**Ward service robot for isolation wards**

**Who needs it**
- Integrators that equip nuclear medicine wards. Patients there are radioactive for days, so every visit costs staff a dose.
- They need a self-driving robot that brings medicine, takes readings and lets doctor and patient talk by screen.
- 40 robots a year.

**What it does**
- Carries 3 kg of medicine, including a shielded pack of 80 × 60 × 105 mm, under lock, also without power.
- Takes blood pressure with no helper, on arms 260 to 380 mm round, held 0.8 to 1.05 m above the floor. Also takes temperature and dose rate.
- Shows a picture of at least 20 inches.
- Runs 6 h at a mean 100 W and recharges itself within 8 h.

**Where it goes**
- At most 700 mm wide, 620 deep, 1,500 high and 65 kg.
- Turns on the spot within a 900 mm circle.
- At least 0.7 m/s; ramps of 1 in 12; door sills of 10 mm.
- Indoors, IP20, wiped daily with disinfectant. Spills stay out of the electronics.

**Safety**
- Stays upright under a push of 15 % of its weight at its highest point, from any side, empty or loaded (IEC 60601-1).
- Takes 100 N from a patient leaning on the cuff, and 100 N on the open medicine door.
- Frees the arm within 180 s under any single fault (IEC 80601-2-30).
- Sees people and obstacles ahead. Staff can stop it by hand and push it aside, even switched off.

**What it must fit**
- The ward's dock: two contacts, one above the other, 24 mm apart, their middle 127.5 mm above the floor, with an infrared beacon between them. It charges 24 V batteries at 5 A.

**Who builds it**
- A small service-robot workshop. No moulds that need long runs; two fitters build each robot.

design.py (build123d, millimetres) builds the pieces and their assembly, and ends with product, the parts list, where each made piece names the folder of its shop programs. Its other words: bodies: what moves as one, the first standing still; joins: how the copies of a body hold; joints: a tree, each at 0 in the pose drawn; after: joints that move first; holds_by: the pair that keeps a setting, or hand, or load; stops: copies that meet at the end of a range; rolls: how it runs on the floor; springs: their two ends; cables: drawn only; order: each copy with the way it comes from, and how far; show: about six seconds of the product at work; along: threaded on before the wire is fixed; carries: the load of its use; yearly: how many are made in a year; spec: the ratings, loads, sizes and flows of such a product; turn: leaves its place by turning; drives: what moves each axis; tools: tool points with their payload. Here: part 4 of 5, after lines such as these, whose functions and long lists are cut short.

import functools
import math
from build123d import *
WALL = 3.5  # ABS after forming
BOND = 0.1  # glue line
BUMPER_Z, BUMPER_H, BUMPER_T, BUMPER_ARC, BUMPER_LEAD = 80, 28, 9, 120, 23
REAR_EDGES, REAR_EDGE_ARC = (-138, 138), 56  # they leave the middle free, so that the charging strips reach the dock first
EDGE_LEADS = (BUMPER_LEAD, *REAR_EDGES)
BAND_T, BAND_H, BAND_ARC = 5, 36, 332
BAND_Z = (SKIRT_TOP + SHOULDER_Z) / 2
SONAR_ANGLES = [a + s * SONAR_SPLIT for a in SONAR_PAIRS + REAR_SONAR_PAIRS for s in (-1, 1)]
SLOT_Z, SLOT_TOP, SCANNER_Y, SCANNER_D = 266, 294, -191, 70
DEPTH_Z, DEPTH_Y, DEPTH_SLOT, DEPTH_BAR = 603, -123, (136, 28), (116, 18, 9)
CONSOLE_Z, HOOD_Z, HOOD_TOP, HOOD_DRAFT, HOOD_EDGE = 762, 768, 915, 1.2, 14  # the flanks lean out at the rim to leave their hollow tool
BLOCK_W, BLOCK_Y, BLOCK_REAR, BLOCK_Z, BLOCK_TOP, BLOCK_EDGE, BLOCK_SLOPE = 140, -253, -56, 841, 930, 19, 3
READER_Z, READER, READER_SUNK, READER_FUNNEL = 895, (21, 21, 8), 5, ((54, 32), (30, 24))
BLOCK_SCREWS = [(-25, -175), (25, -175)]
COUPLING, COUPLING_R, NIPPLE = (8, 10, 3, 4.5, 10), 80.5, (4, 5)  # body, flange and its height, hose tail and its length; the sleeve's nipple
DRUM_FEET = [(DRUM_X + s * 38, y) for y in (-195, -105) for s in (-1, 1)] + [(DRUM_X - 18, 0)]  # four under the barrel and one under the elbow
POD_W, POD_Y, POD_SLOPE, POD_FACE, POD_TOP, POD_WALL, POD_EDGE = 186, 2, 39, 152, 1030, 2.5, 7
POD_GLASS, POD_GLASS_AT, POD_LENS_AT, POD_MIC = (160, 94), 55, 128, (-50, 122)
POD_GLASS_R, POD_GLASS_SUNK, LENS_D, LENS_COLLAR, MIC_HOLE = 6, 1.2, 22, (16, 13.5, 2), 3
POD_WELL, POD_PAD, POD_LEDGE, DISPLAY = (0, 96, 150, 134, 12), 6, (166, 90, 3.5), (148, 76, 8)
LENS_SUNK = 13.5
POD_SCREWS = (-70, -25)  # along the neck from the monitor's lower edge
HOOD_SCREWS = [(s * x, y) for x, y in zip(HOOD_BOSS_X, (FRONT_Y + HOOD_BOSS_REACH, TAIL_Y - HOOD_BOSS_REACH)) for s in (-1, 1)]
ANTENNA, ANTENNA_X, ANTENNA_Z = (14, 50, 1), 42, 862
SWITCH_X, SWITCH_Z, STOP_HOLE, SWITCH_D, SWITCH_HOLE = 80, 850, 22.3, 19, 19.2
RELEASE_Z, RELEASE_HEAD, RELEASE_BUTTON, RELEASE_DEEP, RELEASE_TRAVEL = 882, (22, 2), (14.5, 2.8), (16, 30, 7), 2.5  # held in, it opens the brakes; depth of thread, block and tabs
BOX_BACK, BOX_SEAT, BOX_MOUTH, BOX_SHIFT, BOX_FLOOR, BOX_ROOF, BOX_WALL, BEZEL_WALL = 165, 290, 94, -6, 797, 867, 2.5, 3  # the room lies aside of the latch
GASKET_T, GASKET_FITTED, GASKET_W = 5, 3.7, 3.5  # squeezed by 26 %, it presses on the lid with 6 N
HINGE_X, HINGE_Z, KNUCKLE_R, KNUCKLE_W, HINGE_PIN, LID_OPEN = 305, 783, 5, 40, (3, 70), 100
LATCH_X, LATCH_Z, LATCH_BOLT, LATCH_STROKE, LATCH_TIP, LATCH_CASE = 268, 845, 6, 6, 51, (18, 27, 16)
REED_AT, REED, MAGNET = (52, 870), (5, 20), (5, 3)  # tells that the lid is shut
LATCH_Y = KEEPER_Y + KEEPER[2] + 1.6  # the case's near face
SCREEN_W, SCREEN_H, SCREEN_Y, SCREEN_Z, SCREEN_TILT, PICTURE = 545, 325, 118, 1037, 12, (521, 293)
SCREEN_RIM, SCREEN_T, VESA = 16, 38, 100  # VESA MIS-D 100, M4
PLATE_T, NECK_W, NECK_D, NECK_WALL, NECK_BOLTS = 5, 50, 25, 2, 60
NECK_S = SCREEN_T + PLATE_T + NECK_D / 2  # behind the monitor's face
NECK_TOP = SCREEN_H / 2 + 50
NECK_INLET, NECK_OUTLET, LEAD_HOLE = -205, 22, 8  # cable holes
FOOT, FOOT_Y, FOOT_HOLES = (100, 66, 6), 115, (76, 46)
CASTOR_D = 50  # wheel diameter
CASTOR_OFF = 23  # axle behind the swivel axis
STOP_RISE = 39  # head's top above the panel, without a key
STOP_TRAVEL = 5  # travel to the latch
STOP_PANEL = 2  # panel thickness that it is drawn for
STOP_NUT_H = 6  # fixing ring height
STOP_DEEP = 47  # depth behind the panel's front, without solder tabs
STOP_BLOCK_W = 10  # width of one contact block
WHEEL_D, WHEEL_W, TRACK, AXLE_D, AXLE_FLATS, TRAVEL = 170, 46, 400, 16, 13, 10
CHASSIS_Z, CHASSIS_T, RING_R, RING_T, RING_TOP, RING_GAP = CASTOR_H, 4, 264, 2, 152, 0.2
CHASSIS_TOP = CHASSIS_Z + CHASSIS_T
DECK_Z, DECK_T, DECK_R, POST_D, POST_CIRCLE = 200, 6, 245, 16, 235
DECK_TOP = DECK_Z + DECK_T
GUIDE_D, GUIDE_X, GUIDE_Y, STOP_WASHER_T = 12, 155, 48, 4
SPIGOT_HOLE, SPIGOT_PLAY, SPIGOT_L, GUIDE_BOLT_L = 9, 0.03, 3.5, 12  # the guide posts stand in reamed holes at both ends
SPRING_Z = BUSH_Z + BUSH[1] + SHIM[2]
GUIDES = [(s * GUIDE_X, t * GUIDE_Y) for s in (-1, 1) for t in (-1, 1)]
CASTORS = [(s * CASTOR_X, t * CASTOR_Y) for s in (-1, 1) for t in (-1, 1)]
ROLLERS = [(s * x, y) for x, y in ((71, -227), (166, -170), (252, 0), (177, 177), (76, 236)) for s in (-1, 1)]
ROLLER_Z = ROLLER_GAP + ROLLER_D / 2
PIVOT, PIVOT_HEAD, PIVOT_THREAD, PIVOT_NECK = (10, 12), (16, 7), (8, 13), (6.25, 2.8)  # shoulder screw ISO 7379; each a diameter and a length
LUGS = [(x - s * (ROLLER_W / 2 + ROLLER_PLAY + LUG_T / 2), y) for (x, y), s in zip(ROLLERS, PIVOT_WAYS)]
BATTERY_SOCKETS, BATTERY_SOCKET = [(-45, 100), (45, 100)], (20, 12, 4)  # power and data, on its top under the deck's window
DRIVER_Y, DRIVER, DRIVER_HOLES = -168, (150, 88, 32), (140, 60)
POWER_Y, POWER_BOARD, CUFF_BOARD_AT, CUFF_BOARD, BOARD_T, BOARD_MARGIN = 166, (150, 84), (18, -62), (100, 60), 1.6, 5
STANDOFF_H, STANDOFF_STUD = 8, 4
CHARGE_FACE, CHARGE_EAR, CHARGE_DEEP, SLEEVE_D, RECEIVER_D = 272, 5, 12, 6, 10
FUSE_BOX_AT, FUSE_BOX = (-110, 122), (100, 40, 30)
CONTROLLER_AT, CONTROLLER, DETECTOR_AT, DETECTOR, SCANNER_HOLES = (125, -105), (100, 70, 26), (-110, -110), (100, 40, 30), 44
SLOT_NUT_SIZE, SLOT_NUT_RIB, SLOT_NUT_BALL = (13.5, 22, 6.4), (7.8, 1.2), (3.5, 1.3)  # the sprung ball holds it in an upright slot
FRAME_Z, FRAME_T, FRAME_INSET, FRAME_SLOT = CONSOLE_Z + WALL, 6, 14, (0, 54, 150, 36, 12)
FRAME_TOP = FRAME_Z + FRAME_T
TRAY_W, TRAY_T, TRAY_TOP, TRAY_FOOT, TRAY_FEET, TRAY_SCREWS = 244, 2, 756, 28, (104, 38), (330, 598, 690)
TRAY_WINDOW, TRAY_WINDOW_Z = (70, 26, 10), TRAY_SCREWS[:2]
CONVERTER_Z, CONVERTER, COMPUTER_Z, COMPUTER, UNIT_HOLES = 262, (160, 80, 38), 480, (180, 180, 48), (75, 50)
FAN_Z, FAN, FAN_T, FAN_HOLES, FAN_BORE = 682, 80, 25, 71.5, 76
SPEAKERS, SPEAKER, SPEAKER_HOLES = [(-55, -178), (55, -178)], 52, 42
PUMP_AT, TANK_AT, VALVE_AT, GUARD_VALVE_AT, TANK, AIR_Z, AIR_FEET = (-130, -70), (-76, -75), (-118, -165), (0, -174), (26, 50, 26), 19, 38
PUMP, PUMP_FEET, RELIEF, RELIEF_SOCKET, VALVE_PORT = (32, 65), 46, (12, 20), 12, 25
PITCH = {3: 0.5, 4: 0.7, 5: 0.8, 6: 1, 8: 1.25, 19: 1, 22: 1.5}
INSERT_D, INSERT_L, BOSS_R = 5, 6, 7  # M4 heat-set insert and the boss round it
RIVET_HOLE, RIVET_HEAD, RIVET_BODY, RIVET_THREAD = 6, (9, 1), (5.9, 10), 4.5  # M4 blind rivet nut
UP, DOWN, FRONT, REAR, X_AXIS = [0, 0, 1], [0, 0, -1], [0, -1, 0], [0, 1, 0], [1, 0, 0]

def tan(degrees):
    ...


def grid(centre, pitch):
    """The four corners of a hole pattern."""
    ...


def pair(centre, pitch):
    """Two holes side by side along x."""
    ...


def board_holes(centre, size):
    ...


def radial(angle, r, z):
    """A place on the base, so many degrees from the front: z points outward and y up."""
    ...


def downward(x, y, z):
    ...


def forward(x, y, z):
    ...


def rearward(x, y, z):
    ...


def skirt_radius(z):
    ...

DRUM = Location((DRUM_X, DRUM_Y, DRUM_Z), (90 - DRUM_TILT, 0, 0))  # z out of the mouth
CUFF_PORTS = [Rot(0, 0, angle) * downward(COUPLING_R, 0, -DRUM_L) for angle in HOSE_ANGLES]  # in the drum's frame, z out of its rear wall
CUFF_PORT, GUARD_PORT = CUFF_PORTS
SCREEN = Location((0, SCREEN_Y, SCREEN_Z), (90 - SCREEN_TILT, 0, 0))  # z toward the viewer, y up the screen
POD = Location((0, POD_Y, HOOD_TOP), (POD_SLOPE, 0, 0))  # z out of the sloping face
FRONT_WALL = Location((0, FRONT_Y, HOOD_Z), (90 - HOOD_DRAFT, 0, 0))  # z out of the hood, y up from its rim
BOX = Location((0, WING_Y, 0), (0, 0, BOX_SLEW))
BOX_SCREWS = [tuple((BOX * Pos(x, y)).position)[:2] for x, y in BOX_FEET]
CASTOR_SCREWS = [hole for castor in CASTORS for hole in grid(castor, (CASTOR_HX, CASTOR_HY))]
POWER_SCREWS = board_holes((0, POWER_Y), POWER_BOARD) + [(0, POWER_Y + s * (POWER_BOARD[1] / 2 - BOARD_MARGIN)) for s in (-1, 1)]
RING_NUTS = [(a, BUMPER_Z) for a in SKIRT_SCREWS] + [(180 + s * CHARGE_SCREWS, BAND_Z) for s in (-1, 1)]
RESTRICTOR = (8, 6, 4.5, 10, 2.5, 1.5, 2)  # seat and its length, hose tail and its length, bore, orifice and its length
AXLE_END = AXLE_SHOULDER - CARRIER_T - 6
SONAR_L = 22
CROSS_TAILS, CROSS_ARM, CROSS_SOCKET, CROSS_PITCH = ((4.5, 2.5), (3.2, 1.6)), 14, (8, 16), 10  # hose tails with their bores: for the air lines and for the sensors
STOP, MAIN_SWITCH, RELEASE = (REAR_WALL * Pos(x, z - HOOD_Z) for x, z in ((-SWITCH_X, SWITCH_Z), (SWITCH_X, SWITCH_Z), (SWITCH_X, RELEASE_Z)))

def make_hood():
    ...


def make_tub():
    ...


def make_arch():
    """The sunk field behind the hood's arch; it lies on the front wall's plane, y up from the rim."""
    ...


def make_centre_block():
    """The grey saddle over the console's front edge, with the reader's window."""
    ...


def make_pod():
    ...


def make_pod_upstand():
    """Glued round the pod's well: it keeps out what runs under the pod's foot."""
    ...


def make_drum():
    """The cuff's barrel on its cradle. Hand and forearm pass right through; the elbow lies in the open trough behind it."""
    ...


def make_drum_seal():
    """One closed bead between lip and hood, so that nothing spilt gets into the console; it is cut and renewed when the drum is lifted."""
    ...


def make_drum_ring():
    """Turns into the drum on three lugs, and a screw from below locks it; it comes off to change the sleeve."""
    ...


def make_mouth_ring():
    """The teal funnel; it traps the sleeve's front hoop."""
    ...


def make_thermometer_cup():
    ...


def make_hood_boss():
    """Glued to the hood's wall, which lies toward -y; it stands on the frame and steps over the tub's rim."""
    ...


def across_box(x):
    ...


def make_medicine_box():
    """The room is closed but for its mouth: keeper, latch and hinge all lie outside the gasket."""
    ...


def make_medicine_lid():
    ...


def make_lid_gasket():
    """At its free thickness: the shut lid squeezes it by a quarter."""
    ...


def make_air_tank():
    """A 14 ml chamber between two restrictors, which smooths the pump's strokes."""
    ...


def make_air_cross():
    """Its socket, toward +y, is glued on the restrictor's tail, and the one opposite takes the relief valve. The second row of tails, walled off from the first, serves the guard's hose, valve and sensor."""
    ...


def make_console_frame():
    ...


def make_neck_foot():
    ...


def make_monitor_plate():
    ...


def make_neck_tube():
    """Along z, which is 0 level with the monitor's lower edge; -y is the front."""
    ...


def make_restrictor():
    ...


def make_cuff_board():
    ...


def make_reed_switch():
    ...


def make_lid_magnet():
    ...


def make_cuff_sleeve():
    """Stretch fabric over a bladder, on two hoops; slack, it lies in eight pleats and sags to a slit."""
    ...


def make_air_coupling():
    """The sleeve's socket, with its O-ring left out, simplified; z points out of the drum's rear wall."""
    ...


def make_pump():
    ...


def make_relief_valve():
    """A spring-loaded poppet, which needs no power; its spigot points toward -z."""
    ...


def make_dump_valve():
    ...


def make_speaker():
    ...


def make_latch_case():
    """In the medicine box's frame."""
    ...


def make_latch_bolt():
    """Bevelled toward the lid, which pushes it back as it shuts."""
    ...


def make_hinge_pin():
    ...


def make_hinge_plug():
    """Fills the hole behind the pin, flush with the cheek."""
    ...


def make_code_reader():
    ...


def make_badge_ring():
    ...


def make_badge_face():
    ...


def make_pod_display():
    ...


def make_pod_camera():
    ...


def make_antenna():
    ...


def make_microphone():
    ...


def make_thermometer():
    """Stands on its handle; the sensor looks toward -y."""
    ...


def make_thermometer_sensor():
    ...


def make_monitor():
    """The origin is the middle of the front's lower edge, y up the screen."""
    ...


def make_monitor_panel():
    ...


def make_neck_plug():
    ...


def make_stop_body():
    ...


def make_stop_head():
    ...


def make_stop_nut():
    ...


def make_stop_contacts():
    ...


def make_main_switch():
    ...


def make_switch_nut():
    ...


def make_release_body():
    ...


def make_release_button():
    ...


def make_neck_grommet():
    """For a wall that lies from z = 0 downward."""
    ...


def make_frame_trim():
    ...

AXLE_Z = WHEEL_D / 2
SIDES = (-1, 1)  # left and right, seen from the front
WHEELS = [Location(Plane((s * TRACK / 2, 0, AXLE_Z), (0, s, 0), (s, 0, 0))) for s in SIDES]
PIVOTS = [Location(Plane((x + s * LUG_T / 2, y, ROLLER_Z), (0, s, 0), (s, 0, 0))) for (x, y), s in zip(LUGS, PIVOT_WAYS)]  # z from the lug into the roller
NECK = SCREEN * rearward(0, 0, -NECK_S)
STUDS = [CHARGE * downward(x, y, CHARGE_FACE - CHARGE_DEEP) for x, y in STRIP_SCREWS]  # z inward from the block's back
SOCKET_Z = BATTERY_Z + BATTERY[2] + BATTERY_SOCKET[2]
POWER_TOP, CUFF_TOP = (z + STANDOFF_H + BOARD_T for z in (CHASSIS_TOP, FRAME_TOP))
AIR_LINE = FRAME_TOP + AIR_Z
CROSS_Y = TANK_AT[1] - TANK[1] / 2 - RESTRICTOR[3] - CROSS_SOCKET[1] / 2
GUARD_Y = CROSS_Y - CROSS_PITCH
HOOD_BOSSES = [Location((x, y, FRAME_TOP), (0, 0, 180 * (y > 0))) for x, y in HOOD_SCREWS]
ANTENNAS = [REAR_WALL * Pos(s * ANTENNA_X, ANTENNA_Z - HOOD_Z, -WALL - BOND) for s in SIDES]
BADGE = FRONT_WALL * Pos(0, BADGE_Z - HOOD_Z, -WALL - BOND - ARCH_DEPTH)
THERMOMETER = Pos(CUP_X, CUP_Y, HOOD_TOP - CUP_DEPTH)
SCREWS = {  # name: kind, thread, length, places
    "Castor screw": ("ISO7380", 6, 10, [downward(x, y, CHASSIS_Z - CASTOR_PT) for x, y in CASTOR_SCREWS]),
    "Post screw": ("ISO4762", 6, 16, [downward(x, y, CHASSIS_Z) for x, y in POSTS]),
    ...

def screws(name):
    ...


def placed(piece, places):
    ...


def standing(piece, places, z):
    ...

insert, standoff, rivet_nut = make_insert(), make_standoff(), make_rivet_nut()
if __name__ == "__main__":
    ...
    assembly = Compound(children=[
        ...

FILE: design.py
        Location() * make_tub(),  # Console tub-1
        Pos(0, 0, FRAME_Z) * make_console_frame(),  # Console frame-1
        Pos(*FRAME_SLOT[:2], FRAME_Z) * make_frame_trim(),  # Frame trim-1
        *standing(make_speaker(), SPEAKERS, FRAME_TOP),  # Speaker
        Pos(*PUMP_AT, FRAME_TOP) * make_pump(),  # Air pump-1
        Pos(*TANK_AT, FRAME_TOP) * make_air_tank(),  # Air tank-1
        *placed(make_restrictor(), [way(TANK_AT[0], TANK_AT[1] + s * TANK[1] / 2, AIR_LINE) for s, way in zip(SIDES, (forward, rearward))]),  # Restrictor
        Pos(TANK_AT[0], CROSS_Y, AIR_LINE) * make_air_cross(),  # Air cross-1
        forward(TANK_AT[0], GUARD_Y - RELIEF_SOCKET, AIR_LINE) * make_relief_valve(),  # Relief valve-1
        *standing(make_dump_valve(), [VALVE_AT, GUARD_VALVE_AT], FRAME_TOP),  # Dump valve
        *standing(standoff, board_holes(CUFF_BOARD_AT, CUFF_BOARD), FRAME_TOP),  # Cuff board standoff
        Pos(*CUFF_BOARD_AT, CUFF_TOP - BOARD_T) * make_cuff_board(),  # Cuff board-1
        BOX * make_medicine_box(),  # Medicine box-1
        BOX * make_medicine_lid(),  # Medicine lid-1
        BOX * Location(across_box(BOX_SEAT)) * make_lid_gasket(),  # Lid gasket-1
        BOX * rearward(HINGE_X, -HINGE_PIN[1] / 2, HINGE_Z) * make_hinge_pin(),  # Hinge pin-1
        BOX * rearward(HINGE_X, HINGE_PIN[1] / 2, HINGE_Z) * make_hinge_plug(),  # Hinge plug-1
        BOX * make_latch_case(),  # Latch case-1
        BOX * make_latch_bolt(),  # Latch bolt-1
        BOX * Location((BOX_SEAT, *REED_AT), (0, -90, 0)) * make_reed_switch(),  # Reed switch-1
        BOX * Location((BOX_SEAT + GASKET_FITTED, *REED_AT), (0, 90, 0)) * make_lid_magnet(),  # Lid magnet-1
        *placed(insert, [downward(x, y, FRAME_TOP) for x, y in BOX_SCREWS]),  # Box insert
        Location() * make_hood(),  # Console hood-1
        Pos(*POD_WELL[:2], HOOD_TOP + BOND) * make_pod_upstand(),  # Pod upstand-1
        *placed(make_hood_boss(), HOOD_BOSSES),  # Hood boss
        *placed(insert, [downward(x, y, FRAME_TOP) for x, y in HOOD_SCREWS]),  # Hood insert
        *placed(make_antenna(), ANTENNAS),  # Antenna
        FRONT_WALL * make_arch(),  # Arch-1
        BADGE * make_badge_ring(),  # Call button ring-1
        BADGE * make_badge_face(),  # Call button face-1
        Location() * make_centre_block(),  # Centre block-1
        forward(0, BLOCK_Y + READER_SUNK + READER[2], READER_Z) * make_code_reader(),  # Code reader-1
        *placed(insert, [downward(x, y, HOOD_TOP) for x, y in BLOCK_SCREWS]),  # Block insert
        Location() * make_thermometer_cup(),  # Thermometer cup-1
        THERMOMETER * make_thermometer(),  # Thermometer-1
        THERMOMETER * make_thermometer_sensor(),  # Thermometer sensor-1
        STOP * make_stop_body(),  # Stop button body-1
        STOP * make_stop_head(),  # Stop button head-1
        STOP * Pos(0, 0, STOP_PANEL - WALL) * make_stop_nut(),  # Stop button nut-1
        STOP * make_stop_contacts(),  # Stop button contacts-1
        MAIN_SWITCH * make_main_switch(),  # Main switch-1
        MAIN_SWITCH * make_switch_nut(),  # Main switch nut-1
        RELEASE * make_release_body(),  # Brake release body-1
        RELEASE * make_release_button(),  # Brake release button-1
        RELEASE * make_switch_nut(),  # Brake release nut-1
        Location() * make_drum(),  # Cuff drum-1
        Location() * make_drum_seal(),  # Drum seal-1
        DRUM * make_drum_ring(),  # Drum ring-1
        DRUM * make_mouth_ring(),  # Mouth ring-1
        DRUM * make_cuff_sleeve(),  # Cuff sleeve-1
        *placed(make_air_coupling(), [DRUM * port for port in CUFF_PORTS]),  # Air coupling
        *placed(insert, [downward(x, y, FRAME_TOP) for x, y in DRUM_FEET]),  # Drum insert
        Pos(0, FOOT_Y, FRAME_TOP) * make_neck_foot(),  # Neck foot-1
        NECK * make_neck_tube(),  # Neck tube-1
        NECK * Pos(0, 0, NECK_TOP) * make_neck_plug(),  # Neck plug-1
        *placed(make_neck_grommet(), [NECK * radial(0, NECK_D / 2, y) for y in (NECK_INLET, NECK_OUTLET)]),  # Neck grommet
        *placed(rivet_nut, [NECK * radial(180, NECK_D / 2, y) for y in POD_SCREWS]),  # Neck nut
        Location() * make_pod(),  # Pod-1
        POD * Pos(0, POD_GLASS_AT, -POD_GLASS_SUNK) * make_pod_display(),  # Pod display-1
        POD * Pos(0, POD_LENS_AT) * make_pod_camera(),  # Pod camera-1
        POD * Pos(*POD_MIC, -POD_WALL) * make_microphone(),  # Microphone-1
        SCREEN * Pos(0, SCREEN_H / 2, -SCREEN_T - PLATE_T) * make_monitor_plate(),  # Monitor plate-1
        SCREEN * make_monitor(),  # Monitor-1
        SCREEN * make_monitor_panel(),  # Monitor panel-1
        *screws("Castor screw"),  # Castor screw
        *screws("Post screw"),  # Post screw
        *screws("Deck screw"),  # Deck screw
        *screws("Cap screw"),  # Cap screw
        *screws("Buffer screw"),  # Buffer screw
        *screws("Strap screw"),  # Strap screw
        *screws("Hatch screw"),  # Hatch screw
        *screws("Driver screw"),  # Driver screw
        *screws("Power board screw"),  # Power board screw
        *screws("Strip screw"),  # Strip screw
        *screws("Charging block screw"),  # Charging block screw
        *screws("Upright foot screw"),  # Upright foot screw
        *screws("Upright head screw"),  # Upright head screw
        *screws("Gusset foot screw"),  # Gusset foot screw
        *screws("Gusset screw"),  # Gusset screw
        *screws("Deck under screw"),  # Deck under screw
        *screws("Unit screw"),  # Unit screw
        *screws("Tray unit screw"),  # Tray unit screw
        *screws("Tray screw"),  # Tray screw
        *screws("Tray foot screw"),  # Tray foot screw
        *screws("Shoulder screw"),  # Shoulder screw
        *screws("Stay screw"),  # Stay screw
        *screws("Air screw"),  # Air screw
        *screws("Speaker screw"),  # Speaker screw
        *screws("Cuff board screw"),  # Cuff board screw
        *screws("Latch screw"),  # Latch screw
        *screws("Box screw"),  # Box screw
        *screws("Hood screw"),  # Hood screw
        *screws("Drum screw"),  # Drum screw
        *screws("Ring lock screw"),  # Ring lock screw
        *screws("Block screw"),  # Block screw
        *screws("Neck screw"),  # Neck screw
        *screws("Pod screw"),  # Pod screw
        *screws("Monitor screw"),  # Monitor screw
        *screws("Neck bolt"),  # Neck bolt
        *screws("Skirt screw"),  # Skirt screw
        *screws("Front shell screw"),  # Front shell screw
        *screws("Rear shell screw"),  # Rear shell screw
        *screws("Hem screw"),  # Hem screw
    ])


# ---------------------------------------------------------------- the product

WHITE, GREY, BLACK = "#f0f0ec paint", "#b4b8bc paint", "black plastic"


def made(name, material, finish, **more):
    return {name: {"folder": name.lower().replace(" ", "_"), "material": material, "finish": finish, **more}}


def unit(bought, *parts):
    """The pieces of one bought unit: name, material, finish, grams and, if it has any, threads."""
    return {name: {"bought": bought, "material": material, "finish": finish, "grams": grams, **({"threads": threads[0]} if threads else {})}
            for name, material, finish, grams, *threads in parts}


def thread(d, start, end, male=False):
    return {"male": male, "d": d, "pitch": PITCH[d], "from": list(start), "to": list(end)}


def blind(places, d, depth, z=0):
    return [thread(d, (x, y, z), (x, y, z + depth)) for x, y in places]


def copies(name, *numbers):
    """Copies by their numbers, or all of a kind of screw."""
    return [f"{name}-{k}" for k in numbers or range(1, len(SCREWS[name][3]) + 1)]


def first(name, count):
    return copies(name, *range(1, count + 1))


def spot(place, x=0, y=0, z=0):
    return [round(v, 2) for v in (place * Pos(x, y, z)).position]


def way(place, x=0, y=0, z=1):
    return [round(v, 5) for v in (place * Pos(x, y, z)).position - place.position]


def put(names, side, travel):
    return {"put": [names] if isinstance(names, str) else names, "from": side, "travel": travel}


def poured(name):
    return {"put": [name], "in_place": "poured"}


def drive_in(name, *numbers):
    """One step for each direction in which screws of that name go in."""
    *_, length, places = SCREWS[name]
    steps = {}
    for k in numbers or range(1, len(places) + 1):
        steps.setdefault(tuple(way(places[k - 1])), []).append(f"{name}-{k}")
    return [put(names, list(side), length + 5) for side, names in steps.items()]


def group(name, base, *steps):
    return {"group": name, "steps": [{"put": base}, *steps]}


def lead(d, finish, *corners, start="frame"):
    """A cable along straight runs, bent at each corner to a radius of 3.3 diameters."""
    points = [Vector(*corner) for corner in corners]
    runs = [(b - a).normalized() for a, b in zip(points, points[1:])]
    through = [(points[0], runs[0])]
    for corner, before, after in zip(points[1:], runs, runs[1:]):
        back = 3.3 * d * tan(before.get_angle(after) / 2)
        through += [(corner - before * back, before), (corner + after * back, after)]
    through.append((points[-1], runs[-1]))
    through = [row for k, row in enumerate(through) if k == 0 or (row[0] - through[k - 1][0]).length > 0.5]
    return {"d": d, "finish": finish, "through": [["frame" if k else start, [round(v, 2) for v in at], [round(v, 4) for v in along]] for k, (at, along) in enumerate(through)]}


def twin(d, apart, *corners):
    """A red and a black core side by side; apart is the way from the middle to the red one."""
    return [lead(d, colour, *[Vector(*corner) + Vector(*apart) * s for corner in corners]) for s, colour in ((1, "red rubber"), (-1, "black rubber"))]


NAMES = ("left", "right")
HUB_MOTOR = "hub servo motor 170 mm, 24 V 150 W, 4 N m, with solid tyre, 1024-line encoder and spring-applied brake of 4 N m, IP65"
STANDOFF = "hexagon standoff M3 x 8, male-female, brass"
STANDOFF_THREADS = [thread(3, (0, 0, 0), (0, 0, -STANDOFF_STUD), True), thread(3, (0, 0, STANDOFF_H), (0, 0, STANDOFF_H - 6))]
RIVET_NUT, RIVET_THREADS = "blind rivet nut M4, flat head, sheet 0.5-3, steel", blind([(0, 0)], 4, RIVET_THREAD, -RIVET_BODY[1])
SLOT_NUT, SLOT_NUT_THREADS = "spring-ball T-slot nut M5 for an 8 mm slot, steel", blind([(0, 0)], 5, SLOT_NUT_SIZE[2] + SLOT_NUT_RIB[1], -SLOT_NUT_SIZE[2])
SWITCH_NUT_THREADS = [thread(SWITCH_D, (0, 0, -WALL - 3), (0, 0, -WALL))]
LEAN, BOX_OUT, BOX_ALONG = way(NECK), way(BOX, 1, 0, 0), way(BOX, 0, 1, 0)

# Plugs on the two boards, in the product's x and y
POWER_PLUGS = {"battery": (-45, 142), "switch": (-18, 140), "stop": (-1, 140), "converter": (16, 140), "drive": (50, 142), "brakes": (68, 185), "charge": (14, 192),
               "status": (24, 202), "release": (54, 200), "off": (-58, 130)}
CUFF_PLUGS = {"usb": (-8, -38), "lid": (23, -38), "supply": (46, -38), "pump": (-12, -86), "valve": (4, -86), "latch": (20, -86), "stop": (30, -86), "button": (40, -86),
              "sensor": (-16, -62), "guard valve": (50, -86), "guard sensor": (62, -69)}


def power(name, z=POWER_TOP):
    return (*POWER_PLUGS[name], z)


def cuff(name, z=CUFF_TOP):
    return (*CUFF_PLUGS[name], z)


def from_computer(d, finish, x, z, *corners):
    """A lead from the computer's upper face, up through the console's floor."""
    return lead(d, finish, (x, 62, COMPUTER_Z + COMPUTER[1] / 2), (x, 62, z), *corners)


def to_computer(x, *corners):
    """A lead from the deck, between the uprights and through the tray's lower window."""
    return lead(4, "grey rubber", *corners, (x, -15, 240), (x, -15, TRAY_WINDOW_Z[0]), (x, 56, TRAY_WINDOW_Z[0]), (x, 56, COMPUTER_Z - COMPUTER[1] / 2))


def to_controller(layer, lane, d, finish, *corners):
    """A lead that rises through the deck's window and runs along the deck's right side to the controller's rear face."""
    (x, y, _), side, z = corners[-1], 126 + 5 * lane, 212 + 6.5 * layer
    return lead(d, finish, *corners, (x, y, z), (side, y, z), (side, CONTROLLER_AT[1] + CONTROLLER[1] / 2, z))


def fuse(k, z=DECK_TOP + FUSE_BOX[2]):
    """The fuse box's inlet (0) or one of its four outlets."""
    return FUSE_BOX_AT[0], FUSE_BOX_AT[1] + 15 * (k - 2), z


def up_the_neck(side):
    """Corners from the neck's inlet to a socket under the monitor's bulge."""
    return [spot(SCREEN, side * x, y, z) for x, y, z in ((6, NECK_INLET, -10), (6, NECK_INLET, -NECK_S), (6, NECK_OUTLET, -NECK_S), (6, NECK_OUTLET, -25), (90, NECK_OUTLET, -25), (90, 38, -25))]


def fit_rollers(front):
    return [step for k, pivot in enumerate(PIVOTS, 1) if (pivot.position.Y < 0) == front for step in (put(f"Roller-{k}", DOWN, 45), put(f"Roller screw-{k}", way(pivot), 34))]


def wheel_unit(k):
    side, posts = SIDES[k - 1], (2 * k - 1, 2 * k)
    motor = [f"Hub stator-{k}", f"Hub rotor-{k}", f"Tyre-{k}", *copies("Hub bearing inner ring", *posts), *copies("Hub bearing outer ring", *posts)]
    return [group(f"{NAMES[k - 1]} wheel unit", [f"Wheel carrier-{k}"], put(copies("Ball bush", *posts), UP, 80), put(copies("Spring seat", *posts), UP, 20),
                  put(motor, [side, 0, 0], 45), put(f"Axle cap-{k}", DOWN, 20), *drive_in("Cap screw", *posts)),
            put(f"@{NAMES[k - 1]} wheel unit", UP, 210)]


product = {
    "name": "Hospital ward service robot",
    "yearly": 40,
    "pieces": {
        **made("Chassis plate", "mild steel S235", "#2c2c2e paint"),
        **made("Chassis ring", "mild steel S235", "#2c2c2e paint"),
        **made("Apron", "mild steel S235", "#2c2c2e paint"),
        **made("Roller lug", "mild steel S235", "#2c2c2e paint"),
        **made("Roller", "acetal (POM)", BLACK),
        **made("Spacer post", "aluminium 6061-T6", "aluminium"),
        **made("Guide post", "hardened shaft steel", "steel"),
        **made("Stop washer", "rubber NR", "black rubber"),
        **made("Suspension spring", "spring steel", "steel"),
        **made("Wheel carrier", "aluminium 6061-T6", "aluminium"),
        **made("Axle cap", "aluminium 6061-T6", "aluminium"),
        **made("Battery tray", "mild steel S235", "zinc steel"),
        **made("Battery strap", "mild steel S235", "zinc steel"),
        **made("Strap pad", "foam", "dark grey rubber"),
        **made("Power board", "FR4", "green plastic"),
        **made("Trim band", "rubber EPDM", "#262422 rubber"),
        **made("Charging block", "PA12", BLACK),
        **made("Charging strip", "brass C260", "nickel"),
        **made("Deck", "aluminium 5052-H32", "aluminium"),
        **made("Upright", "aluminium 6063-T6", "aluminium"),
        **made("Shoulder post", "aluminium 6061-T6", "aluminium"),
        **made("Electronics tray", "aluminium 5052-H32", "aluminium"),
        **made("Rear stay", "aluminium 6061-T6", "aluminium"),
        **made("Skirt", "ABS", WHITE),
        **made("Shoulder", "ABS", WHITE),
        **made("Slot baffle", "ABS", "#f0f0ec plastic"),
        **made("Slot roof", "ABS", "#f0f0ec plastic"),
        **made("Hem block", "PA12", "white plastic"),
        **made("Front shell", "ABS", WHITE),
        **made("Rear shell", "ABS", WHITE),
        **made("Front panel", "ABS", GREY),
        **made("Camera holder", "resin", GREY),
        **made("Shell boss", "PA12", "white plastic"),
        **made("Console tub", "ABS", WHITE),
        **made("Console frame", "aluminium 5052-H32", "aluminium"),
        **made("Air tank", "resin", "light grey plastic"),
        **made("Air cross", "resin", "light grey plastic"),
        **made("Restrictor", "brass C360", "nickel"),
        **made("Cuff board", "FR4", "green plastic"),
        **made("Medicine box", "PA12", WHITE),
        **made("Medicine lid", "PA12", WHITE),
        **made("Lid gasket", "foam", "dark grey rubber", grade="extra soft microcellular polyurethane, 5 kPa and at most 8 kPa at 25 %"),
        **made("Console hood", "ABS", WHITE),
        **made("Hood boss", "PA12", "white plastic"),
        **made("Pod upstand", "rubber EPDM", "black rubber"),
        **made("Arch", "PA12", WHITE),
        **made("Centre block", "PA12", "#cdd1d4 paint"),
        **made("Thermometer cup", "resin", WHITE),
        **made("Cuff drum", "PA12", WHITE),
        **made("Drum ring", "PA12", WHITE),
        **made("Mouth ring", "PA12", "#1b9ea6 paint"),
        **made("Neck foot", "mild steel S235", "#2c2c2e paint"),
        **made("Neck tube", "mild steel S235", "#2c2c2e paint"),
        **made("Pod", "PA12", WHITE),
        **made("Monitor plate", "mild steel S235", "#2c2c2e paint"),
        **unit("swivel castor, top plate 60 x 60, 50 x 20 rubber, 40 kg",
               ("Castor plate", "zinc steel", "zinc steel", 86), ("Castor fork", "zinc steel", "zinc steel", 93), ("Castor wheel", "rubber", "grey", 33)),
        **unit(HUB_MOTOR, ("Hub stator", "steel", "steel", 1400), ("Hub rotor", "aluminium", "black paint", 1450), ("Tyre", "rubber", "black rubber", 500),
               ("Hub bearing inner ring", "steel", "steel", 15), ("Hub bearing outer ring", "steel", "steel", 24)),
        **unit("linear ball bush 12 x 21 x 57, long, 657 N", ("Ball bush", "steel", "steel", 80)),
        **unit("shim ring 15 x 21 x 1, steel, DIN 988", ("Spring seat", "steel", "steel", 1.3)),
        **unit(f"hexagon flange bolt M6 x {GUIDE_BOLT_L}, DIN 6921, 8.8", ("Guide bolt", "zinc steel", "zinc steel", 7.5, [thread(6, (0, 0, 0), (0, 0, -GUIDE_BOLT_L), True)])),
        **unit("shoulder screw 10 x 12, M8, ISO 7379, 12.9", ("Roller screw", "steel", "black steel", 21.6, [thread(PIVOT_THREAD[0], (0, 0, -PIVOT_NECK[1]), (0, 0, -PIVOT_THREAD[1]), True)])),
        **unit(f"brass round spacer M3 x {CHARGE_DEEP}, plain, outside {SLEEVE_D}", ("Strip sleeve", "brass", "nickel", 2)),
        **unit("spring washer M3, DIN 127", ("Strip spring washer", "spring steel", "zinc steel", 0.1)),
        "Strip washer": {"bought": "ISO7089 M3"},
        **unit("infrared dock beacon receiver 10 mm, 12 V 0.1 W", ("Dock receiver", "pc", BLACK, 2)),
        **unit("blade fuse box, 4 ways, 30 A, with cover and fuses", ("Fuse box", "pa6", BLACK, 90)),
        **unit("rubber buffer 25 x 30, female M6", ("Buffer", "rubber", "black rubber", 26, blind([(0, 0)], 6, 8))),
        **unit("battery pack LiFePO4 24 V 30 Ah with protection board, thermistor and gauge on RS485", ("Battery", "lithium cells in a sleeve", "#2468c8 plastic", 7000)),
        **unit("two-channel servo driver 24 V, 15 A a channel, CAN, with safe torque off, limit inputs and brake outputs", ("Motor driver", "aluminium", "black paint", 450)),
        **unit("ultrasonic range sensor 16 mm, 12 V 0.2 W, RS485", ("Sonar", "pbt", "#4a4846 plastic", 9)),
        **unit("safety switching edge 28 x 9, 570 long, normally closed, 24 V 0.5 A", ("Bumper", "rubber", "#2e2e30 rubber", 140)),
        **unit("safety switching edge 28 x 9, 270 long, normally closed, 24 V 0.5 A", ("Rear edge", "rubber", "#2e2e30 rubber", 65)),
        **unit("2D laser scanner 270 degrees, class 1, 12 V 4 W", ("Laser scanner", "pc", BLACK, 250, blind(pair((0, 0), SCANNER_HOLES), 4, 10))),
        **unit("motion controller with inertial sensor, isolated inputs and outputs, CAN and RS485, 12 V 3 W", ("Base controller", "aluminium", "dark grey paint", 220)),
        **unit("gamma dose rate detector, USB 5 V 0.5 W", ("Gamma detector", "aluminium", "yellow paint", 160)),
        **unit("DC-DC converter 24 V to 12 V, 150 W, isolated", ("Converter", "aluminium", "aluminium", 520, blind(grid((0, 0), UNIT_HOLES), 4, 8))),
        **unit("box computer 12 V 35 W with wireless link and audio amplifier", ("Computer", "aluminium", "dark grey paint", 1500, blind(grid((0, 0), (UNIT_HOLES[0],) * 2), 4, 8))),
        **unit("axial fan 80 x 80 x 25, 12 V 2 W, 64 m3/h, M4 corners", ("Fan", "pbt", BLACK, 80, blind(grid((0, 0), (FAN_HOLES,) * 2), 4, FAN_T))),
        **unit("depth camera bar 116 x 18 x 9, USB 5 V 1.5 W", ("Depth camera", "aluminium", "#96928c paint", 30), ("Depth camera optics", "glass", BLACK, 4)),
        **unit("voice loudspeaker 52 mm, rear mounting, 8 ohm 5 W", ("Speaker", "steel", "black paint", 110)),
        **unit("diaphragm air pump 32 x 65, 12 V 6 W, 5 l/min, 400 mmHg, with inlet filter and foot", ("Air pump", "steel", "zinc steel", 110)),
        **unit("pressure relief valve for cuffs, opens at 300 mmHg, passes 6 l/min at 330", ("Relief valve", "pc", "white plastic", 3)),
        **unit("plug-in air coupling 4 mm with hose tail", ("Air coupling", "pc", "white plastic", 0.5)),
        **unit("reed switch 5 x 20 with leads, normally open, 5 V", ("Reed switch", "abs", BLACK, 1)),
        "Lid magnet": {"bought": f"MAGNET {MAGNET[0]}x{MAGNET[1]}"},
        **unit("solenoid dump valve 12 V 1 W, normally open, with foot", ("Dump valve", "pbt", "blue plastic", 22)),
        **unit("solenoid bolt 12 V 5 W, stroke 6, spring return", ("Latch case", "zinc steel", "zinc steel", 35), ("Latch bolt", "steel", "steel", 6)),
        **unit("capacitive touch button 30 mm with blue ring light, 5 V 0.1 W", ("Call button ring", "pc", "#3d6cf0 plastic", 10), ("Call button face", "pc", "#dfe6fa plastic", 1)),
        **unit("code reader module 21 x 21 x 8, USB 5 V 0.7 W", ("Code reader", "pc", BLACK, 5)),
        **unit("hand-held infrared thermometer with its own cells, wireless", ("Thermometer", "abs", "#c9cdf0 plastic", 85), ("Thermometer sensor", "abs", BLACK, 8)),
        **unit("emergency stop button 22 mm, 40 mm head, twist release, 3 NC",
               ("Stop button body", "pa6", BLACK, 14, [thread(22, (0, 0, -13), (0, 0, -0.5), True)]), ("Stop button head", "pa6", "red plastic", 14),
               ("Stop button nut", "pa6", "grey plastic", 4, [thread(22, (0, 0, -STOP_PANEL - STOP_NUT_H), (0, 0, -STOP_PANEL))]), ("Stop button contacts", "pa6", "grey plastic", 38)),
        **unit("on-off button 19 mm, latching, 24 V 10 A", ("Main switch", "pa6", BLACK, 9, [thread(SWITCH_D, (0, 0, -14), (0, 0, -0.5), True)]),
               ("Main switch nut", "pa6", BLACK, 0.5, SWITCH_NUT_THREADS)),
        **unit("flush push button 19 mm, momentary, 24 V 5 A",
               ("Brake release body", "stainless steel", "stainless steel", 21.6, [thread(SWITCH_D, (0, 0, -RELEASE_DEEP[0]), (0, 0, 0), True)]),
               ("Brake release button", "stainless steel", "stainless steel", 3.6), ("Brake release nut", "brass", "nickel", 4.2, SWITCH_NUT_THREADS)),
        **{name: {"bought": bought, "material": "rubber", "finish": "black rubber"} for name, bought in {
            "Lead bush": f"rubber cable bush for an {LEAD_HOLE} mm hole",
            "Neck grommet": "rubber grommet for a 25 mm hole, 25 x 19, 2 mm panel",
            **{f"{host} trim": f"rubber edge trim for {t} mm sheet, cut to length" for host, t in (("Deck", DECK_T), ("Frame", FRAME_T), ("Tray", TRAY_T))},
        }.items()},
        **unit(RIVET_NUT, ("Ring nut", "zinc steel", "zinc steel", 1.4, RIVET_THREADS)),
        **unit(RIVET_NUT, ("Neck nut", "zinc steel", "zinc steel", 1.4, RIVET_THREADS)),
        **unit("tunnel cuff made to order, with a bladder 125 wide, two ports with plug-in nipples and a fabric sleeve, for arms of 230 to 430 mm", ("Cuff sleeve", "fabric", "#12808a fabric", 260)),
        **unit("ribbed tube plug 50 x 25", ("Neck plug", "hdpe", BLACK, 6)),
        **unit("6 inch display with cover glass, USB 5 V 2.5 W", ("Pod display", "glass", "#0c0c0c plastic", 170)),
        **unit("camera module 22 mm, USB 5 V 1 W", ("Pod camera", "pc", BLACK, 10)),
        **unit("electret microphone 9.7 mm with leads, 2 V", ("Microphone", "aluminium", "aluminium", 1)),
        **unit("23.6 inch touch monitor 12 V 28 W, VESA 100",
               ("Monitor", "abs", "#141418 plastic", 2600, blind(grid((0, SCREEN_H / 2), (VESA, VESA)), 4, 8, -SCREEN_T)), ("Monitor panel", "liquid crystal module", "#5666b0 plastic", 1900)),
        **unit(SLOT_NUT, ("Slot nut", "steel", "zinc steel", 14.3, SLOT_NUT_THREADS)),
        **unit(SLOT_NUT, ("Gusset nut", "steel", "zinc steel", 14.3, SLOT_NUT_THREADS)),
        **unit("corner gusset 40 x 40 x 38 for slotted profile", ("Gusset", "aluminium", "aluminium", 45)),
        **unit("self-adhesive antenna 2.4 and 5 GHz with coaxial lead", ("Antenna", "pet", BLACK, 1)),
        **unit(STANDOFF, ("Power board standoff", "brass", "brass", 2, STANDOFF_THREADS)),
        **unit(STANDOFF, ("Cuff board standoff", "brass", "brass", 2, STANDOFF_THREADS)),
        "Castor nut": {"bought": "CLINCH M6"},
        **unit(f"knurled hinge pin {HINGE_PIN[0]} x {HINGE_PIN[1]}", ("Hinge pin", "stainless steel", "stainless steel", 3)),
        **unit("two-part epoxy resin, white", ("Hinge plug", "resin", "#f0f0ec plastic", 0.05)),
        **unit("polyurethane sealant, white, proof against disinfectants", ("Drum seal", "polyurethane rubber", "#f0f0ec rubber", 10)),
        **{f"{host} insert": {"bought": f"INSERT M4x{INSERT_L}"} for host in ("Shell", "Hem", "Box", "Hood", "Block", "Drum")},
        **{name: {"bought": f"{kind} {'' if kind == 'TAPPING' else 'M'}{d}x{length}"} for name, (kind, d, length, _) in SCREWS.items()},
    },
    "bodies": {
        "frame": ["Chassis plate-1"],
        **{f"{name} carrier": [f"Wheel carrier-{k}", f"Axle cap-{k}", f"Hub stator-{k}",
                               *[c for kind in ("Ball bush", "Spring seat", "Cap screw", "Hub bearing inner ring") for c in copies(kind, 2 * k - 1, 2 * k)]]
           for k, name in enumerate(NAMES, 1)},
        **{f"{name} wheel": [f"Hub rotor-{k}", f"Tyre-{k}", *copies("Hub bearing outer ring", 2 * k - 1, 2 * k)] for k, name in enumerate(NAMES, 1)},
        **{f"castor {part} {k}": [f"Castor {part}-{k}"] for part in ("fork", "wheel") for k in range(1, 5)},
        **{f"roller {k}": [roller] for k, roller in enumerate(first("Roller", len(ROLLERS)), 1)},
        "lid": ["Medicine lid-1", "Lid magnet-1"],
        "bolt": ["Latch bolt-1"],
        "stop head": ["Stop button head-1"],
        "release button": ["Brake release button-1"],
    },
    "joins": [
        ["Chassis ring-1", "Chassis plate-1", "weld"],  # stitch fillets
        ["Apron-1", "Chassis plate-1", "weld"],
        ["Neck tube-1", "Neck foot-1", "weld"],
        *[[lug, "Chassis plate-1", "weld"] for lug in first("Roller lug", len(LUGS))],
        *[[f"Ball bush-{k}", f"Wheel carrier-{(k + 1) // 2}", "glue"] for k in range(1, 5)],  # the retaining compound cures with the carrier on its posts, so the bushes take their spacing
        *[[f"Stop washer-{k}", f"Guide post-{k}", "press"] for k in range(1, 5)],
        *[[bush, "Chassis ring-1", "press"] for bush in first("Lead bush", len(EDGE_LEADS))],
        *[[nut, "Chassis plate-1", "press"] for nut in first("Castor nut", len(CASTOR_SCREWS))],
        *[[nut, "Chassis ring-1", "crimp"] for nut in first("Ring nut", len(RING_NUTS))],
        *[[nut, "Neck tube-1", "crimp"] for nut in first("Neck nut", len(POD_SCREWS))],
        *[[sonar, "Trim band-1", "press"] for sonar in first("Sonar", len(SONAR_ANGLES))],
        # the knurled inserts are melted in, not pressed cold
        *[[f"{host} insert-{k}", f"{host} boss-{k}", "press"] for host in ("Shell", "Hood") for k in range(1, 5)],
        *[[f"Hem insert-{k}", f"Hem block-{k}", "press"] for k in (1, 2)],
        *[[insert, host, "press"] for name, count, host in (("Box", 4, "Medicine box-1"), ("Drum", len(DRUM_FEET), "Cuff drum-1"), ("Block", 2, "Centre block-1")) for insert in first(f"{name} insert", count)],
        ["Hinge pin-1", "Medicine box-1", "press"],  # its knurled end bites into the drilled cheek; the knurl is left plain
        ["Neck plug-1", "Neck tube-1", "press"],  # its soft ribs are drawn as one plain shank
        *[[piece, host, "glue"] for host, pieces in {
            "Chassis ring-1": ["Trim band-1"],
            "Skirt-1": ["Bumper-1", *first("Rear edge", 2)],
            "Charging block-1": ["Dock receiver-1"],
            "Shoulder-1": first("Hem block", 2),
            "Slot baffle-1": ["Shoulder-1", "Slot roof-1"],
            "Front shell-1": ["Front panel-1", *first("Shell boss", 4)],
            "Camera holder-1": ["Front panel-1", "Depth camera-1"],
            "Air tank-1": first("Restrictor", 2),
            "Air cross-1": ["Restrictor-1", "Relief valve-1"],
            **{f"Battery strap-{k}": [f"Strap pad-{k}"] for k in (1, 2)},
            "Medicine box-1": ["Lid gasket-1", "Reed switch-1", "Hinge plug-1"],
            "Medicine lid-1": ["Lid magnet-1"],
            "Cuff drum-1": [*first("Air coupling", 2), "Drum seal-1"],
            "Console hood-1": ["Arch-1", "Thermometer cup-1", "Pod upstand-1", "Drum seal-1", *first("Hood boss", 4), *first("Antenna", 2)],
            "Arch-1": ["Call button ring-1"],
            "Centre block-1": ["Code reader-1"],
            "Drum ring-1": ["Mouth ring-1"],
            "Pod-1": ["Pod display-1", "Pod camera-1", "Microphone-1"],
        }.items() for piece in pieces],
        ["Thermometer-1", "Thermometer cup-1", "rests"],
    ],
    "joints": [
        *[{"name": f"{name} suspension", "type": "slide", "on": "frame", "moves": f"{name} carrier", "at": [s * GUIDE_X, 0, AXLE_Z], "axis": UP, "range": [-TRAVEL, TRAVEL]}
          for s, name in zip(SIDES, NAMES)],
        *[{"name": f"{name} wheel", "type": "hinge", "on": f"{name} carrier", "moves": f"{name} wheel", "at": spot(at), "axis": X_AXIS} for at, name in zip(WHEELS, NAMES)],
        *[{"name": f"castor swivel {k}", "type": "hinge", "on": "frame", "moves": f"castor fork {k}", "at": [x, y, CHASSIS_Z], "axis": UP} for k, (x, y) in enumerate(CASTORS, 1)],
        *[{"name": f"castor roll {k}", "type": "hinge", "on": f"castor fork {k}", "moves": f"castor wheel {k}", "at": [x, y + CASTOR_OFF, CASTOR_D / 2], "axis": X_AXIS}
          for k, (x, y) in enumerate(CASTORS, 1)],
        *[{"name": f"anti-tip roller {k}", "type": "hinge", "on": "frame", "moves": f"roller {k}", "at": [x, y, ROLLER_Z], "axis": X_AXIS} for k, (x, y) in enumerate(ROLLERS, 1)],
        {"name": "latch", "type": "slide", "on": "frame", "moves": "bolt", "at": spot(BOX, LATCH_X, LATCH_TIP + 15, LATCH_Z), "axis": BOX_ALONG, "range": [0, LATCH_STROKE]},
        {"name": "lid", "type": "hinge", "on": "frame", "moves": "lid", "at": spot(BOX, HINGE_X, 0, HINGE_Z), "axis": BOX_ALONG, "range": [0, LID_OPEN],
         "after": {"latch": LATCH_STROKE}, "holds_by": "hand"},
        {"name": "stop button", "type": "slide", "on": "frame", "moves": "stop head", "at": spot(STOP, z=STOP_RISE), "axis": way(STOP, z=-1), "range": [0, STOP_TRAVEL],
         "holds_by": ["Stop button head-1", "Stop button body-1"]},  # it latches in, and a twist lets it out; the twist is left out
        {"name": "brake release", "type": "slide", "on": "frame", "moves": "release button", "at": spot(RELEASE), "axis": way(RELEASE, z=-1), "range": [0, RELEASE_TRAVEL]},
    ],
    "stops": [
        *[{"joint": f"{name} suspension", "at": at, "between": between} for k, name in enumerate(NAMES, 1)
          for at, between in ((-TRAVEL, [f"Wheel carrier-{k}", f"Stop washer-{2 * k}"]), (TRAVEL, [f"Wheel carrier-{k}", f"Buffer-{k}"]))],
        {"joint": "lid", "at": 0, "between": ["Medicine lid-1", "Lid gasket-1"]},  # the bolt holds it against the foam
        {"joint": "lid", "at": LID_OPEN, "between": ["Medicine lid-1", "Medicine box-1"]},
    ],
    "springs": [{"copy": f"Suspension spring-{k}", "from": [f"{NAMES[x > 0]} carrier", [x, y, SPRING_Z]], "to": ["frame", [x, y, DECK_Z]]} for k, (x, y) in enumerate(GUIDES, 1)],
    "drives": [
        *[{"joint": f"{name} wheel", "by": [f"Hub stator-{k}", f"Hub rotor-{k}"], "rated": 4, "peak": 10, "speed": 540, "brake": True} for k, name in enumerate(NAMES, 1)],
        {"joint": "latch", "by": ["Latch case-1", "Latch bolt-1"], "rated": 5, "peak": 8, "speed": 100},
    ],
    "rolls": {"along": FRONT, "wheels": [*[[f"{name} wheel", f"Tyre-{k}"] for k, name in enumerate(NAMES, 1)], *[[f"castor roll {k}", f"Castor wheel-{k}"] for k in range(1, 5)]]},
    "tools": [{"on": "Medicine box-1", "at": spot(BOX, (BOX_BACK + BOX_SEAT) / 2, 0, BOX_FLOOR), "payload_kg": 3}],
    "carries": [{"on": ["Cuff drum-1"], "newtons": 100}, {"on": ["Medicine box-1"], "newtons": 30}],

    # Rails
    #   24 V battery, 30 Ah: 4 mm2 cores -> power board, 30 A fuse. Its gauge reports to the base controller. The charging strips feed
    #     it through a 7.5 A fuse and two diodes, 5 A, and are dead to the touch.
    #   24 V drive, 15 A peak: stop relay on the power board -> motor driver -> each hub motor's phases, encoder and brake in one lead.
    #     The relay closes only once the driver's capacitors are charged, through a PTC and a switch that times out after 2 to 4 s.
    #   24 V switched, 10 A fuse: main switch -> load switch -> converter, and -> 2 A fuse -> stop button. Its first contact drops the relay, its second
    #     the driver's safe torque off; either cuts the drives, and the spring brakes close. The controller reads loop, drive rail and
    #     charging voltage, and doesn't start again if the drive rail stays up behind an open loop.
    #   24 V brakes, 0.7 A: the driver's output, or battery -> 2 A fuse -> brake release button, each through a diode. The button works
    #     with the robot stopped or switched off. With a tenth of the charge left, the controller's output opens the load switch, which
    #     stays open on 0.5 mA until the main switch is turned off and on again.
    #   The bumper opens the driver's forward limit: the wheels brake at once, and can still back away.
    #     The two rear edges, in series, open its reverse limit in the same way.
    #   12 V, 12 A, isolated: converter -> fuse box -> computer (7.5 A), monitor (4 A), cuff board (3 A) and base controller (1 A; sonars
    #     and battery on RS485, driver on CAN, dock receiver). The computer feeds the fan and the scanner.
    #   12 V, 1.2 A: cuff board's three switches -> pump, dump valve (open without power) and lid latch (locked without power).
    #     Pump and valve hang on the air rail, and a second dump valve hangs straight on it. The stop button's third contact cuts that rail,
    #     and so does a guard with its own processor, regulator and sensor: it latches off at the call button, at 300 mmHg or after 150 s.
    #   5 V USB, 2 A: computer -> depth camera, pod camera, pod display, code reader and gamma detector; it also takes the
    #     microphone and both antennas, and drives the speakers. The cuff board makes its own 5 V for its sensor, the call button,
    #     the lid's reed switch and its USB bridge.
    # Leads of several cores are drawn as one, and end at their sockets without their plugs
    "cables": [
        *twin(4.5, (3.6, 0, 0), (*BATTERY_SOCKETS[0], SOCKET_Z), (*BATTERY_SOCKETS[0], 250), power("battery", 250), power("battery")),
        *twin(4.5, (1.8, 1.8, 1.8), power("drive", POWER_TOP + 2), power("drive", 140), (101, 142, 140), (101, DRIVER_Y, 140), (50, DRIVER_Y, 140), (50, DRIVER_Y, CHASSIS_TOP + DRIVER[2])),
        *[lead(6, "black rubber", spot(at, z=AXLE_END), (s * 112, 0, AXLE_Z), (s * 114, 0, 175), (s * 114, -60, 175), (s * 114, -60, 98), (s * 114, DRIVER_Y, 98),
               (s * (DRIVER[0] / 2 - 10), DRIVER_Y, 98), start=f"{name} carrier") for s, at, name in zip(SIDES, WHEELS, NAMES)],
        *[lead(3, colour, spot(stud, z=3.7), spot(stud, z=CHARGE_FACE - CHARGE_DEEP - power("charge")[1]), *[Vector(power("charge", h)) + (2 * s, 0, 0) for h in (spot(stud)[2], POWER_TOP)])
          for s, stud, colour in ((-1, STUDS[3], "red rubber"), (1, STUDS[0], "black rubber"))],
        lead(4, "yellow rubber", power("brakes"), power("brakes", 160), (98, 172, 160), (98, -150, 160), (58, -150, 160), (58, -150, CHASSIS_TOP + DRIVER[2])),
        *twin(1.5, (0.6, 0.3, 0.6), *[spot(radial(BUMPER_LEAD, r, z)) for r, z in ((skirt_radius(BUMPER_Z) + 3.5, BUMPER_Z), (250, BUMPER_Z), (250, 120))],
              (55, -200, 120), (55, -200, CHASSIS_TOP + DRIVER[2])),
        *[lead(2.5, "black rubber", *[spot(radial(a, r, z)) for r, z in ((skirt_radius(BUMPER_Z) + 3.5, BUMPER_Z), (250, BUMPER_Z), (250, 120))],
               (s * 101, 150, 120), (s * 101, -140, 120), (s * 40, -140, 120), (s * 40, -140, CHASSIS_TOP + DRIVER[2])) for s, a in zip(SIDES, REAR_EDGES)],
        *[lead(2.5, "grey rubber", spot(radial(a, RING_R + BAND_T - SONAR_L, BAND_Z)), spot(radial(a, 212, BAND_Z)), (9 * k - 22.5, -128, BAND_Z), (9 * k - 22.5, -128, 227 - 3 * k),
               (CONTROLLER_AT[0] - 40, -128, 227 - 3 * k)) for k, a in enumerate(SONAR_ANGLES[:6])],
        *[to_controller(a < 0, abs(a) > 160, 2.5, "grey rubber", spot(radial(a, RING_R + BAND_T - SONAR_L, BAND_Z)), spot(radial(a, 195, BAND_Z))) for a in SONAR_ANGLES[6:]],
        to_controller(0, 2, 2.5, "grey rubber", (0, CHARGE_FACE - CHARGE_DEEP, BAND_Z), (0, 250, BAND_Z), (20, 250, 165), (20, 194, 165)),
        to_controller(0, 3, 3, "grey rubber", power("status")),
        to_controller(2, 2, 2.5, "white rubber", power("off")),
        to_controller(2, 1, 2.5, "blue rubber", (*BATTERY_SOCKETS[1], SOCKET_Z)),
        lead(3, "blue rubber", (0, -136, CHASSIS_TOP + DRIVER[2]), (0, -136, 220), (CONTROLLER_AT[0] - 40, -136, 220)),
        to_computer(0, (0, SCANNER_Y + 30, 240)),
        to_computer(20, (CONTROLLER_AT[0] - 40, -100, 222), (20, -100, 222), (20, -55, 240)),
        to_computer(-20, (DETECTOR_AT[0] + 40, -100, 222), (-20, -100, 222), (-20, -55, 240)),
        lead(5, "red rubber", power("converter"), power("converter", 245), (112, 100, 245), (112, 42, 245), (CONVERTER[0] / 2, 42, 245)),
        lead(5, "red rubber", (-CONVERTER[0] / 2, 42, 285), (FUSE_BOX_AT[0], 42, 285), fuse(0, 285), fuse(0)),
        lead(4, "red rubber", fuse(1), fuse(1, 305), (-58, 52, 340), (-58, 52, COMPUTER_Z - COMPUTER[1] / 2)),
        lead(4, "red rubber", fuse(2), fuse(2, 305), (-102, 30, 420), (-102, 30, 600), (-54, 43, 700), (-54, 43, 808), cuff("supply", 826), cuff("supply")),
        lead(4, "black rubber", fuse(3), fuse(3, 300), (-112, 42, 420), (-112, 42, 600), (-66, 45, 700), (-66, 45, 815), (-6, 45, 830), *up_the_neck(-1)),
        lead(3, "red rubber", fuse(4), fuse(4, 255), (-70, 84, 255), (-70, 84, 225), (126, 84, 225), (126, CONTROLLER_AT[1] + CONTROLLER[1] / 2, 225)),
        lead(4, "white rubber", power("release"), power("release", 150), (35, 160, 190), (35, 160, 270), (-95, 95, 330), (-102, 60, 420), (-102, 60, 600), (-66, 63, 700),
             (-66, 63, RELEASE_Z), spot(RELEASE, z=-70), spot(RELEASE, z=-sum(RELEASE_DEEP[1:]))),
        lead(3, "yellow rubber", spot(STOP, -STOP_BLOCK_W, 0, -STOP_DEEP), spot(STOP, -STOP_BLOCK_W, 0, -80), cuff("stop", SWITCH_Z), cuff("stop")),
        lead(4, "yellow rubber", power("stop"), power("stop", 295), (100, 80, 295), (100, 60, 420), (100, 60, 600), (64, 62, 700), (64, 62, SWITCH_Z), spot(STOP, z=-75), spot(STOP, z=-47)),
        lead(5, "red rubber", power("switch"), power("switch", 295), (-102, 80, 295), (-102, 50, 420), (-102, 50, 600), (-60, 54, 700), (-60, 54, SWITCH_Z),
             spot(MAIN_SWITCH, z=-55), spot(MAIN_SWITCH, z=-20)),
        lead(4, "black rubber", (20, 38, COMPUTER_Z + COMPUTER[1] / 2), (20, 38, 596), (20, -30, 596), (0, -80, DEPTH_Z), (0, DEPTH_Y + DEPTH_BAR[2], DEPTH_Z)),
        *twin(1.5, (1, 0, 0), (-25, 35, COMPUTER_Z + COMPUTER[1] / 2), (-25, 35, FAN_Z - FAN / 2)),
        from_computer(4.5, "black rubber", 6, 830, *up_the_neck(1)),
        from_computer(3, "grey rubber", 16, 870, spot(POD, 0, POD_LENS_AT, -60), spot(POD, 0, POD_LENS_AT, -LENS_SUNK)),
        from_computer(2, "grey rubber", -21, 880, spot(POD, *POD_MIC, -50), spot(POD, *POD_MIC, -POD_WALL - 4.5)),
        from_computer(3, "grey rubber", 30, 900, spot(POD, 30, 60, -30), spot(POD, 30, 60, -9.2)),
        from_computer(3, "grey rubber", -28, 865, (0, -190, READER_Z), (0, BLOCK_Y + READER_SUNK + READER[2], READER_Z)),
        *[from_computer(2.5, "black rubber", lane, 880, spot(antenna, z=-45), spot(antenna, z=-ANTENNA[2])) for lane, antenna in zip((49, -52), ANTENNAS)],
        from_computer(3, "blue rubber", -45, 815, cuff("usb", 815), cuff("usb")),
        *[from_computer(2.5, "white rubber", lane, 845, (x, y, 845), (x, y, FRAME_TOP + 32)) for lane, (x, y) in zip((-36, 42), SPEAKERS)],
        *twin(1.5, (0.6, 1, 0), cuff("pump"), cuff("pump", 816), (PUMP_AT[0], -90, 816), (PUMP_AT[0], -90, AIR_LINE + PUMP[0] / 2 - 2)),
        *twin(1.5, (0.8, -0.8, 0), cuff("valve"), cuff("valve", 810), (4, -140, 810), (*VALVE_AT, 814), (*VALVE_AT, AIR_LINE + 8)),
        *twin(1.5, (0.9, -0.5, 0), cuff("guard valve"), cuff("guard valve", 810), (*GUARD_VALVE_AT, 810), (*GUARD_VALVE_AT, AIR_LINE + 8)),
        *twin(1.5, (1, -0.6, 0), cuff("latch"), cuff("latch", 835), spot(BOX, 150, 98, LATCH_Z), spot(BOX, LATCH_X, 98, LATCH_Z), spot(BOX, LATCH_X, LATCH_Y + LATCH_CASE[1], LATCH_Z)),
        *twin(1.5, (0.6, 0.6, 0.6), cuff("lid"), cuff("lid", REED_AT[1]), spot(BOX, 150, *REED_AT), spot(BOX, BOX_SEAT - REED[1], *REED_AT)),
        lead(2.5, "grey rubber", cuff("button"), cuff("button", 822), (0, -201, 822), spot(BADGE, z=-24), spot(BADGE, z=-12)),
        # silicone hoses, 4 mm bore and 2.5 to the sensors: pump -> tank -> cross -> cuff, first sensor and first dump valve; cuff -> the cross's second row -> relief valve and the guard's sensor and dump valve. Both of the cuff's hoses have a loop, and are pushed on before the drum is lowered
        lead(6, "white rubber", (PUMP_AT[0], PUMP_AT[1] + PUMP[1] / 2 + RESTRICTOR[3], AIR_LINE), (PUMP_AT[0], -4, AIR_LINE), (TANK_AT[0], -4, AIR_LINE), (TANK_AT[0], TANK_AT[1] + TANK[1] / 2 + RESTRICTOR[3], AIR_LINE)),
        lead(6, "white rubber", (TANK_AT[0], CROSS_Y, AIR_LINE + CROSS_ARM), (TANK_AT[0], CROSS_Y, 840), (TANK_AT[0], -28, 840),
             spot(DRUM * CUFF_PORT, z=44), spot(DRUM * CUFF_PORT, z=COUPLING[2] + COUPLING[4])),
        lead(6, "white rubber", (TANK_AT[0] - CROSS_ARM, GUARD_Y, AIR_LINE), (-111, GUARD_Y, AIR_LINE), (-111, GUARD_Y, 832), (-111, -31, 832),
             spot(DRUM * GUARD_PORT, z=44), spot(DRUM * GUARD_PORT, z=COUPLING[2] + COUPLING[4])),
        lead(4.5, "white rubber", (TANK_AT[0] + CROSS_ARM, CROSS_Y, AIR_LINE), (-38, CROSS_Y, AIR_LINE), (-38, CROSS_Y, 832), cuff("sensor", 832), cuff("sensor")),
        lead(6, "white rubber", (TANK_AT[0] - CROSS_ARM, CROSS_Y, AIR_LINE), (VALVE_AT[0], CROSS_Y, AIR_LINE), (VALVE_AT[0], VALVE_AT[1] + VALVE_PORT, AIR_LINE)),
        lead(4.5, "white rubber", (TANK_AT[0], GUARD_Y, AIR_LINE + CROSS_ARM), (TANK_AT[0], GUARD_Y, 832), (cuff("guard sensor")[0], GUARD_Y, 830), cuff("guard sensor", 830), cuff("guard sensor")),
        lead(6, "white rubber", (TANK_AT[0] + CROSS_ARM, GUARD_Y, AIR_LINE), (GUARD_VALVE_AT[0], GUARD_Y, AIR_LINE), (GUARD_VALVE_AT[0], GUARD_VALVE_AT[1] + VALVE_PORT, AIR_LINE)),
    ],
    "order": [
        {"put": ["Chassis plate-1"]}, put(first("Castor nut", len(CASTOR_SCREWS)), UP, 20), put(first("Roller lug", len(LUGS)), DOWN, 20),
        put("Chassis ring-1", UP, 20), put("Apron-1", DOWN, 60),
        *[put(f"Ring nut-{k}", way(radial(a, 0, 0)), 15) for k, (a, _) in enumerate(RING_NUTS, 1)],
        *[{"put": [f"Lead bush-{k}"], "path": [[10 * v for v in way(radial(a, 0, 0), z=-1)], [0, 0, 90]]} for k, a in enumerate(EDGE_LEADS, 1)],
        *fit_rollers(front=True), *[put([f"Castor {part}-{k}" for part in ("plate", "fork", "wheel")], DOWN, 60) for k in range(1, 5)],
        *[{"put": [f"Castor screw-{k + 1}" for k in range(16) if k // 2 % 2 == half], "path": [[0, 0, -22], [10 * side, 0, 0], [0, 0, -50]]} for half, side in enumerate(SIDES)],
        put(first("Spacer post", 6) + first("Guide post", 4), UP, 90), *drive_in("Post screw"), put(first("Guide bolt", 4), DOWN, 20), put(first("Stop washer", 4), UP, 140),
        *wheel_unit(1), *wheel_unit(2), put(first("Suspension spring", 4), UP, 70),
        *[step for k in (1, 2) for step in (group(f"strap {k}", [f"Battery strap-{k}"], put(f"Strap pad-{k}", DOWN, 120)), put(f"@strap {k}", UP, 140))], *drive_in("Strap screw"),
        put("Motor driver-1", UP, 140), *drive_in("Driver screw"),
        put(first("Power board standoff", len(POWER_SCREWS)), UP, 20), put("Power board-1", UP, 130), *drive_in("Power board screw"),
        put("Trim band-1", UP, 100), *[put(f"Sonar-{k}", way(radial(a, 0, 0)), 30) for k, a in enumerate(SONAR_ANGLES, 1)],
        group("charging contacts", ["Charging block-1"], put([*first("Strip sleeve", 4), "Dock receiver-1"], REAR, 20), put(first("Charging strip", 2), REAR, 10),
              put(first("Strip washer", 4), FRONT, 10), put(first("Strip spring washer", 4), FRONT, 10), *drive_in("Strip screw")),
        put("@charging contacts", REAR, 30), *drive_in("Charging block screw"),
        group("deck", ["Deck-1"], put("Deck trim-1", UP, 15), put(first("Upright", 2), UP, 20), *drive_in("Upright foot screw"), put(first("Buffer", 2), DOWN, 20), *drive_in("Buffer screw"),
              put([*first("Shoulder post", 4), "Laser scanner-1", "Base controller-1", "Gamma detector-1"], UP, 60), *drive_in("Deck under screw"), *drive_in("Unit screw", 1, 2, 3, 4)),
        put("@deck", UP, 60), *drive_in("Deck screw"), put(copies("Guide bolt", 5, 6, 7, 8), UP, 20),
        *[put(copies("Slot nut", k, k + 3), UP, FRAME_Z - z + 15) for k, z in enumerate(TRAY_SCREWS, 1)],
        put(copies("Gusset nut", 1, 2), UP, FRAME_Z - DECK_TOP), put(copies("Gusset nut", 3, 4), UP, 40),
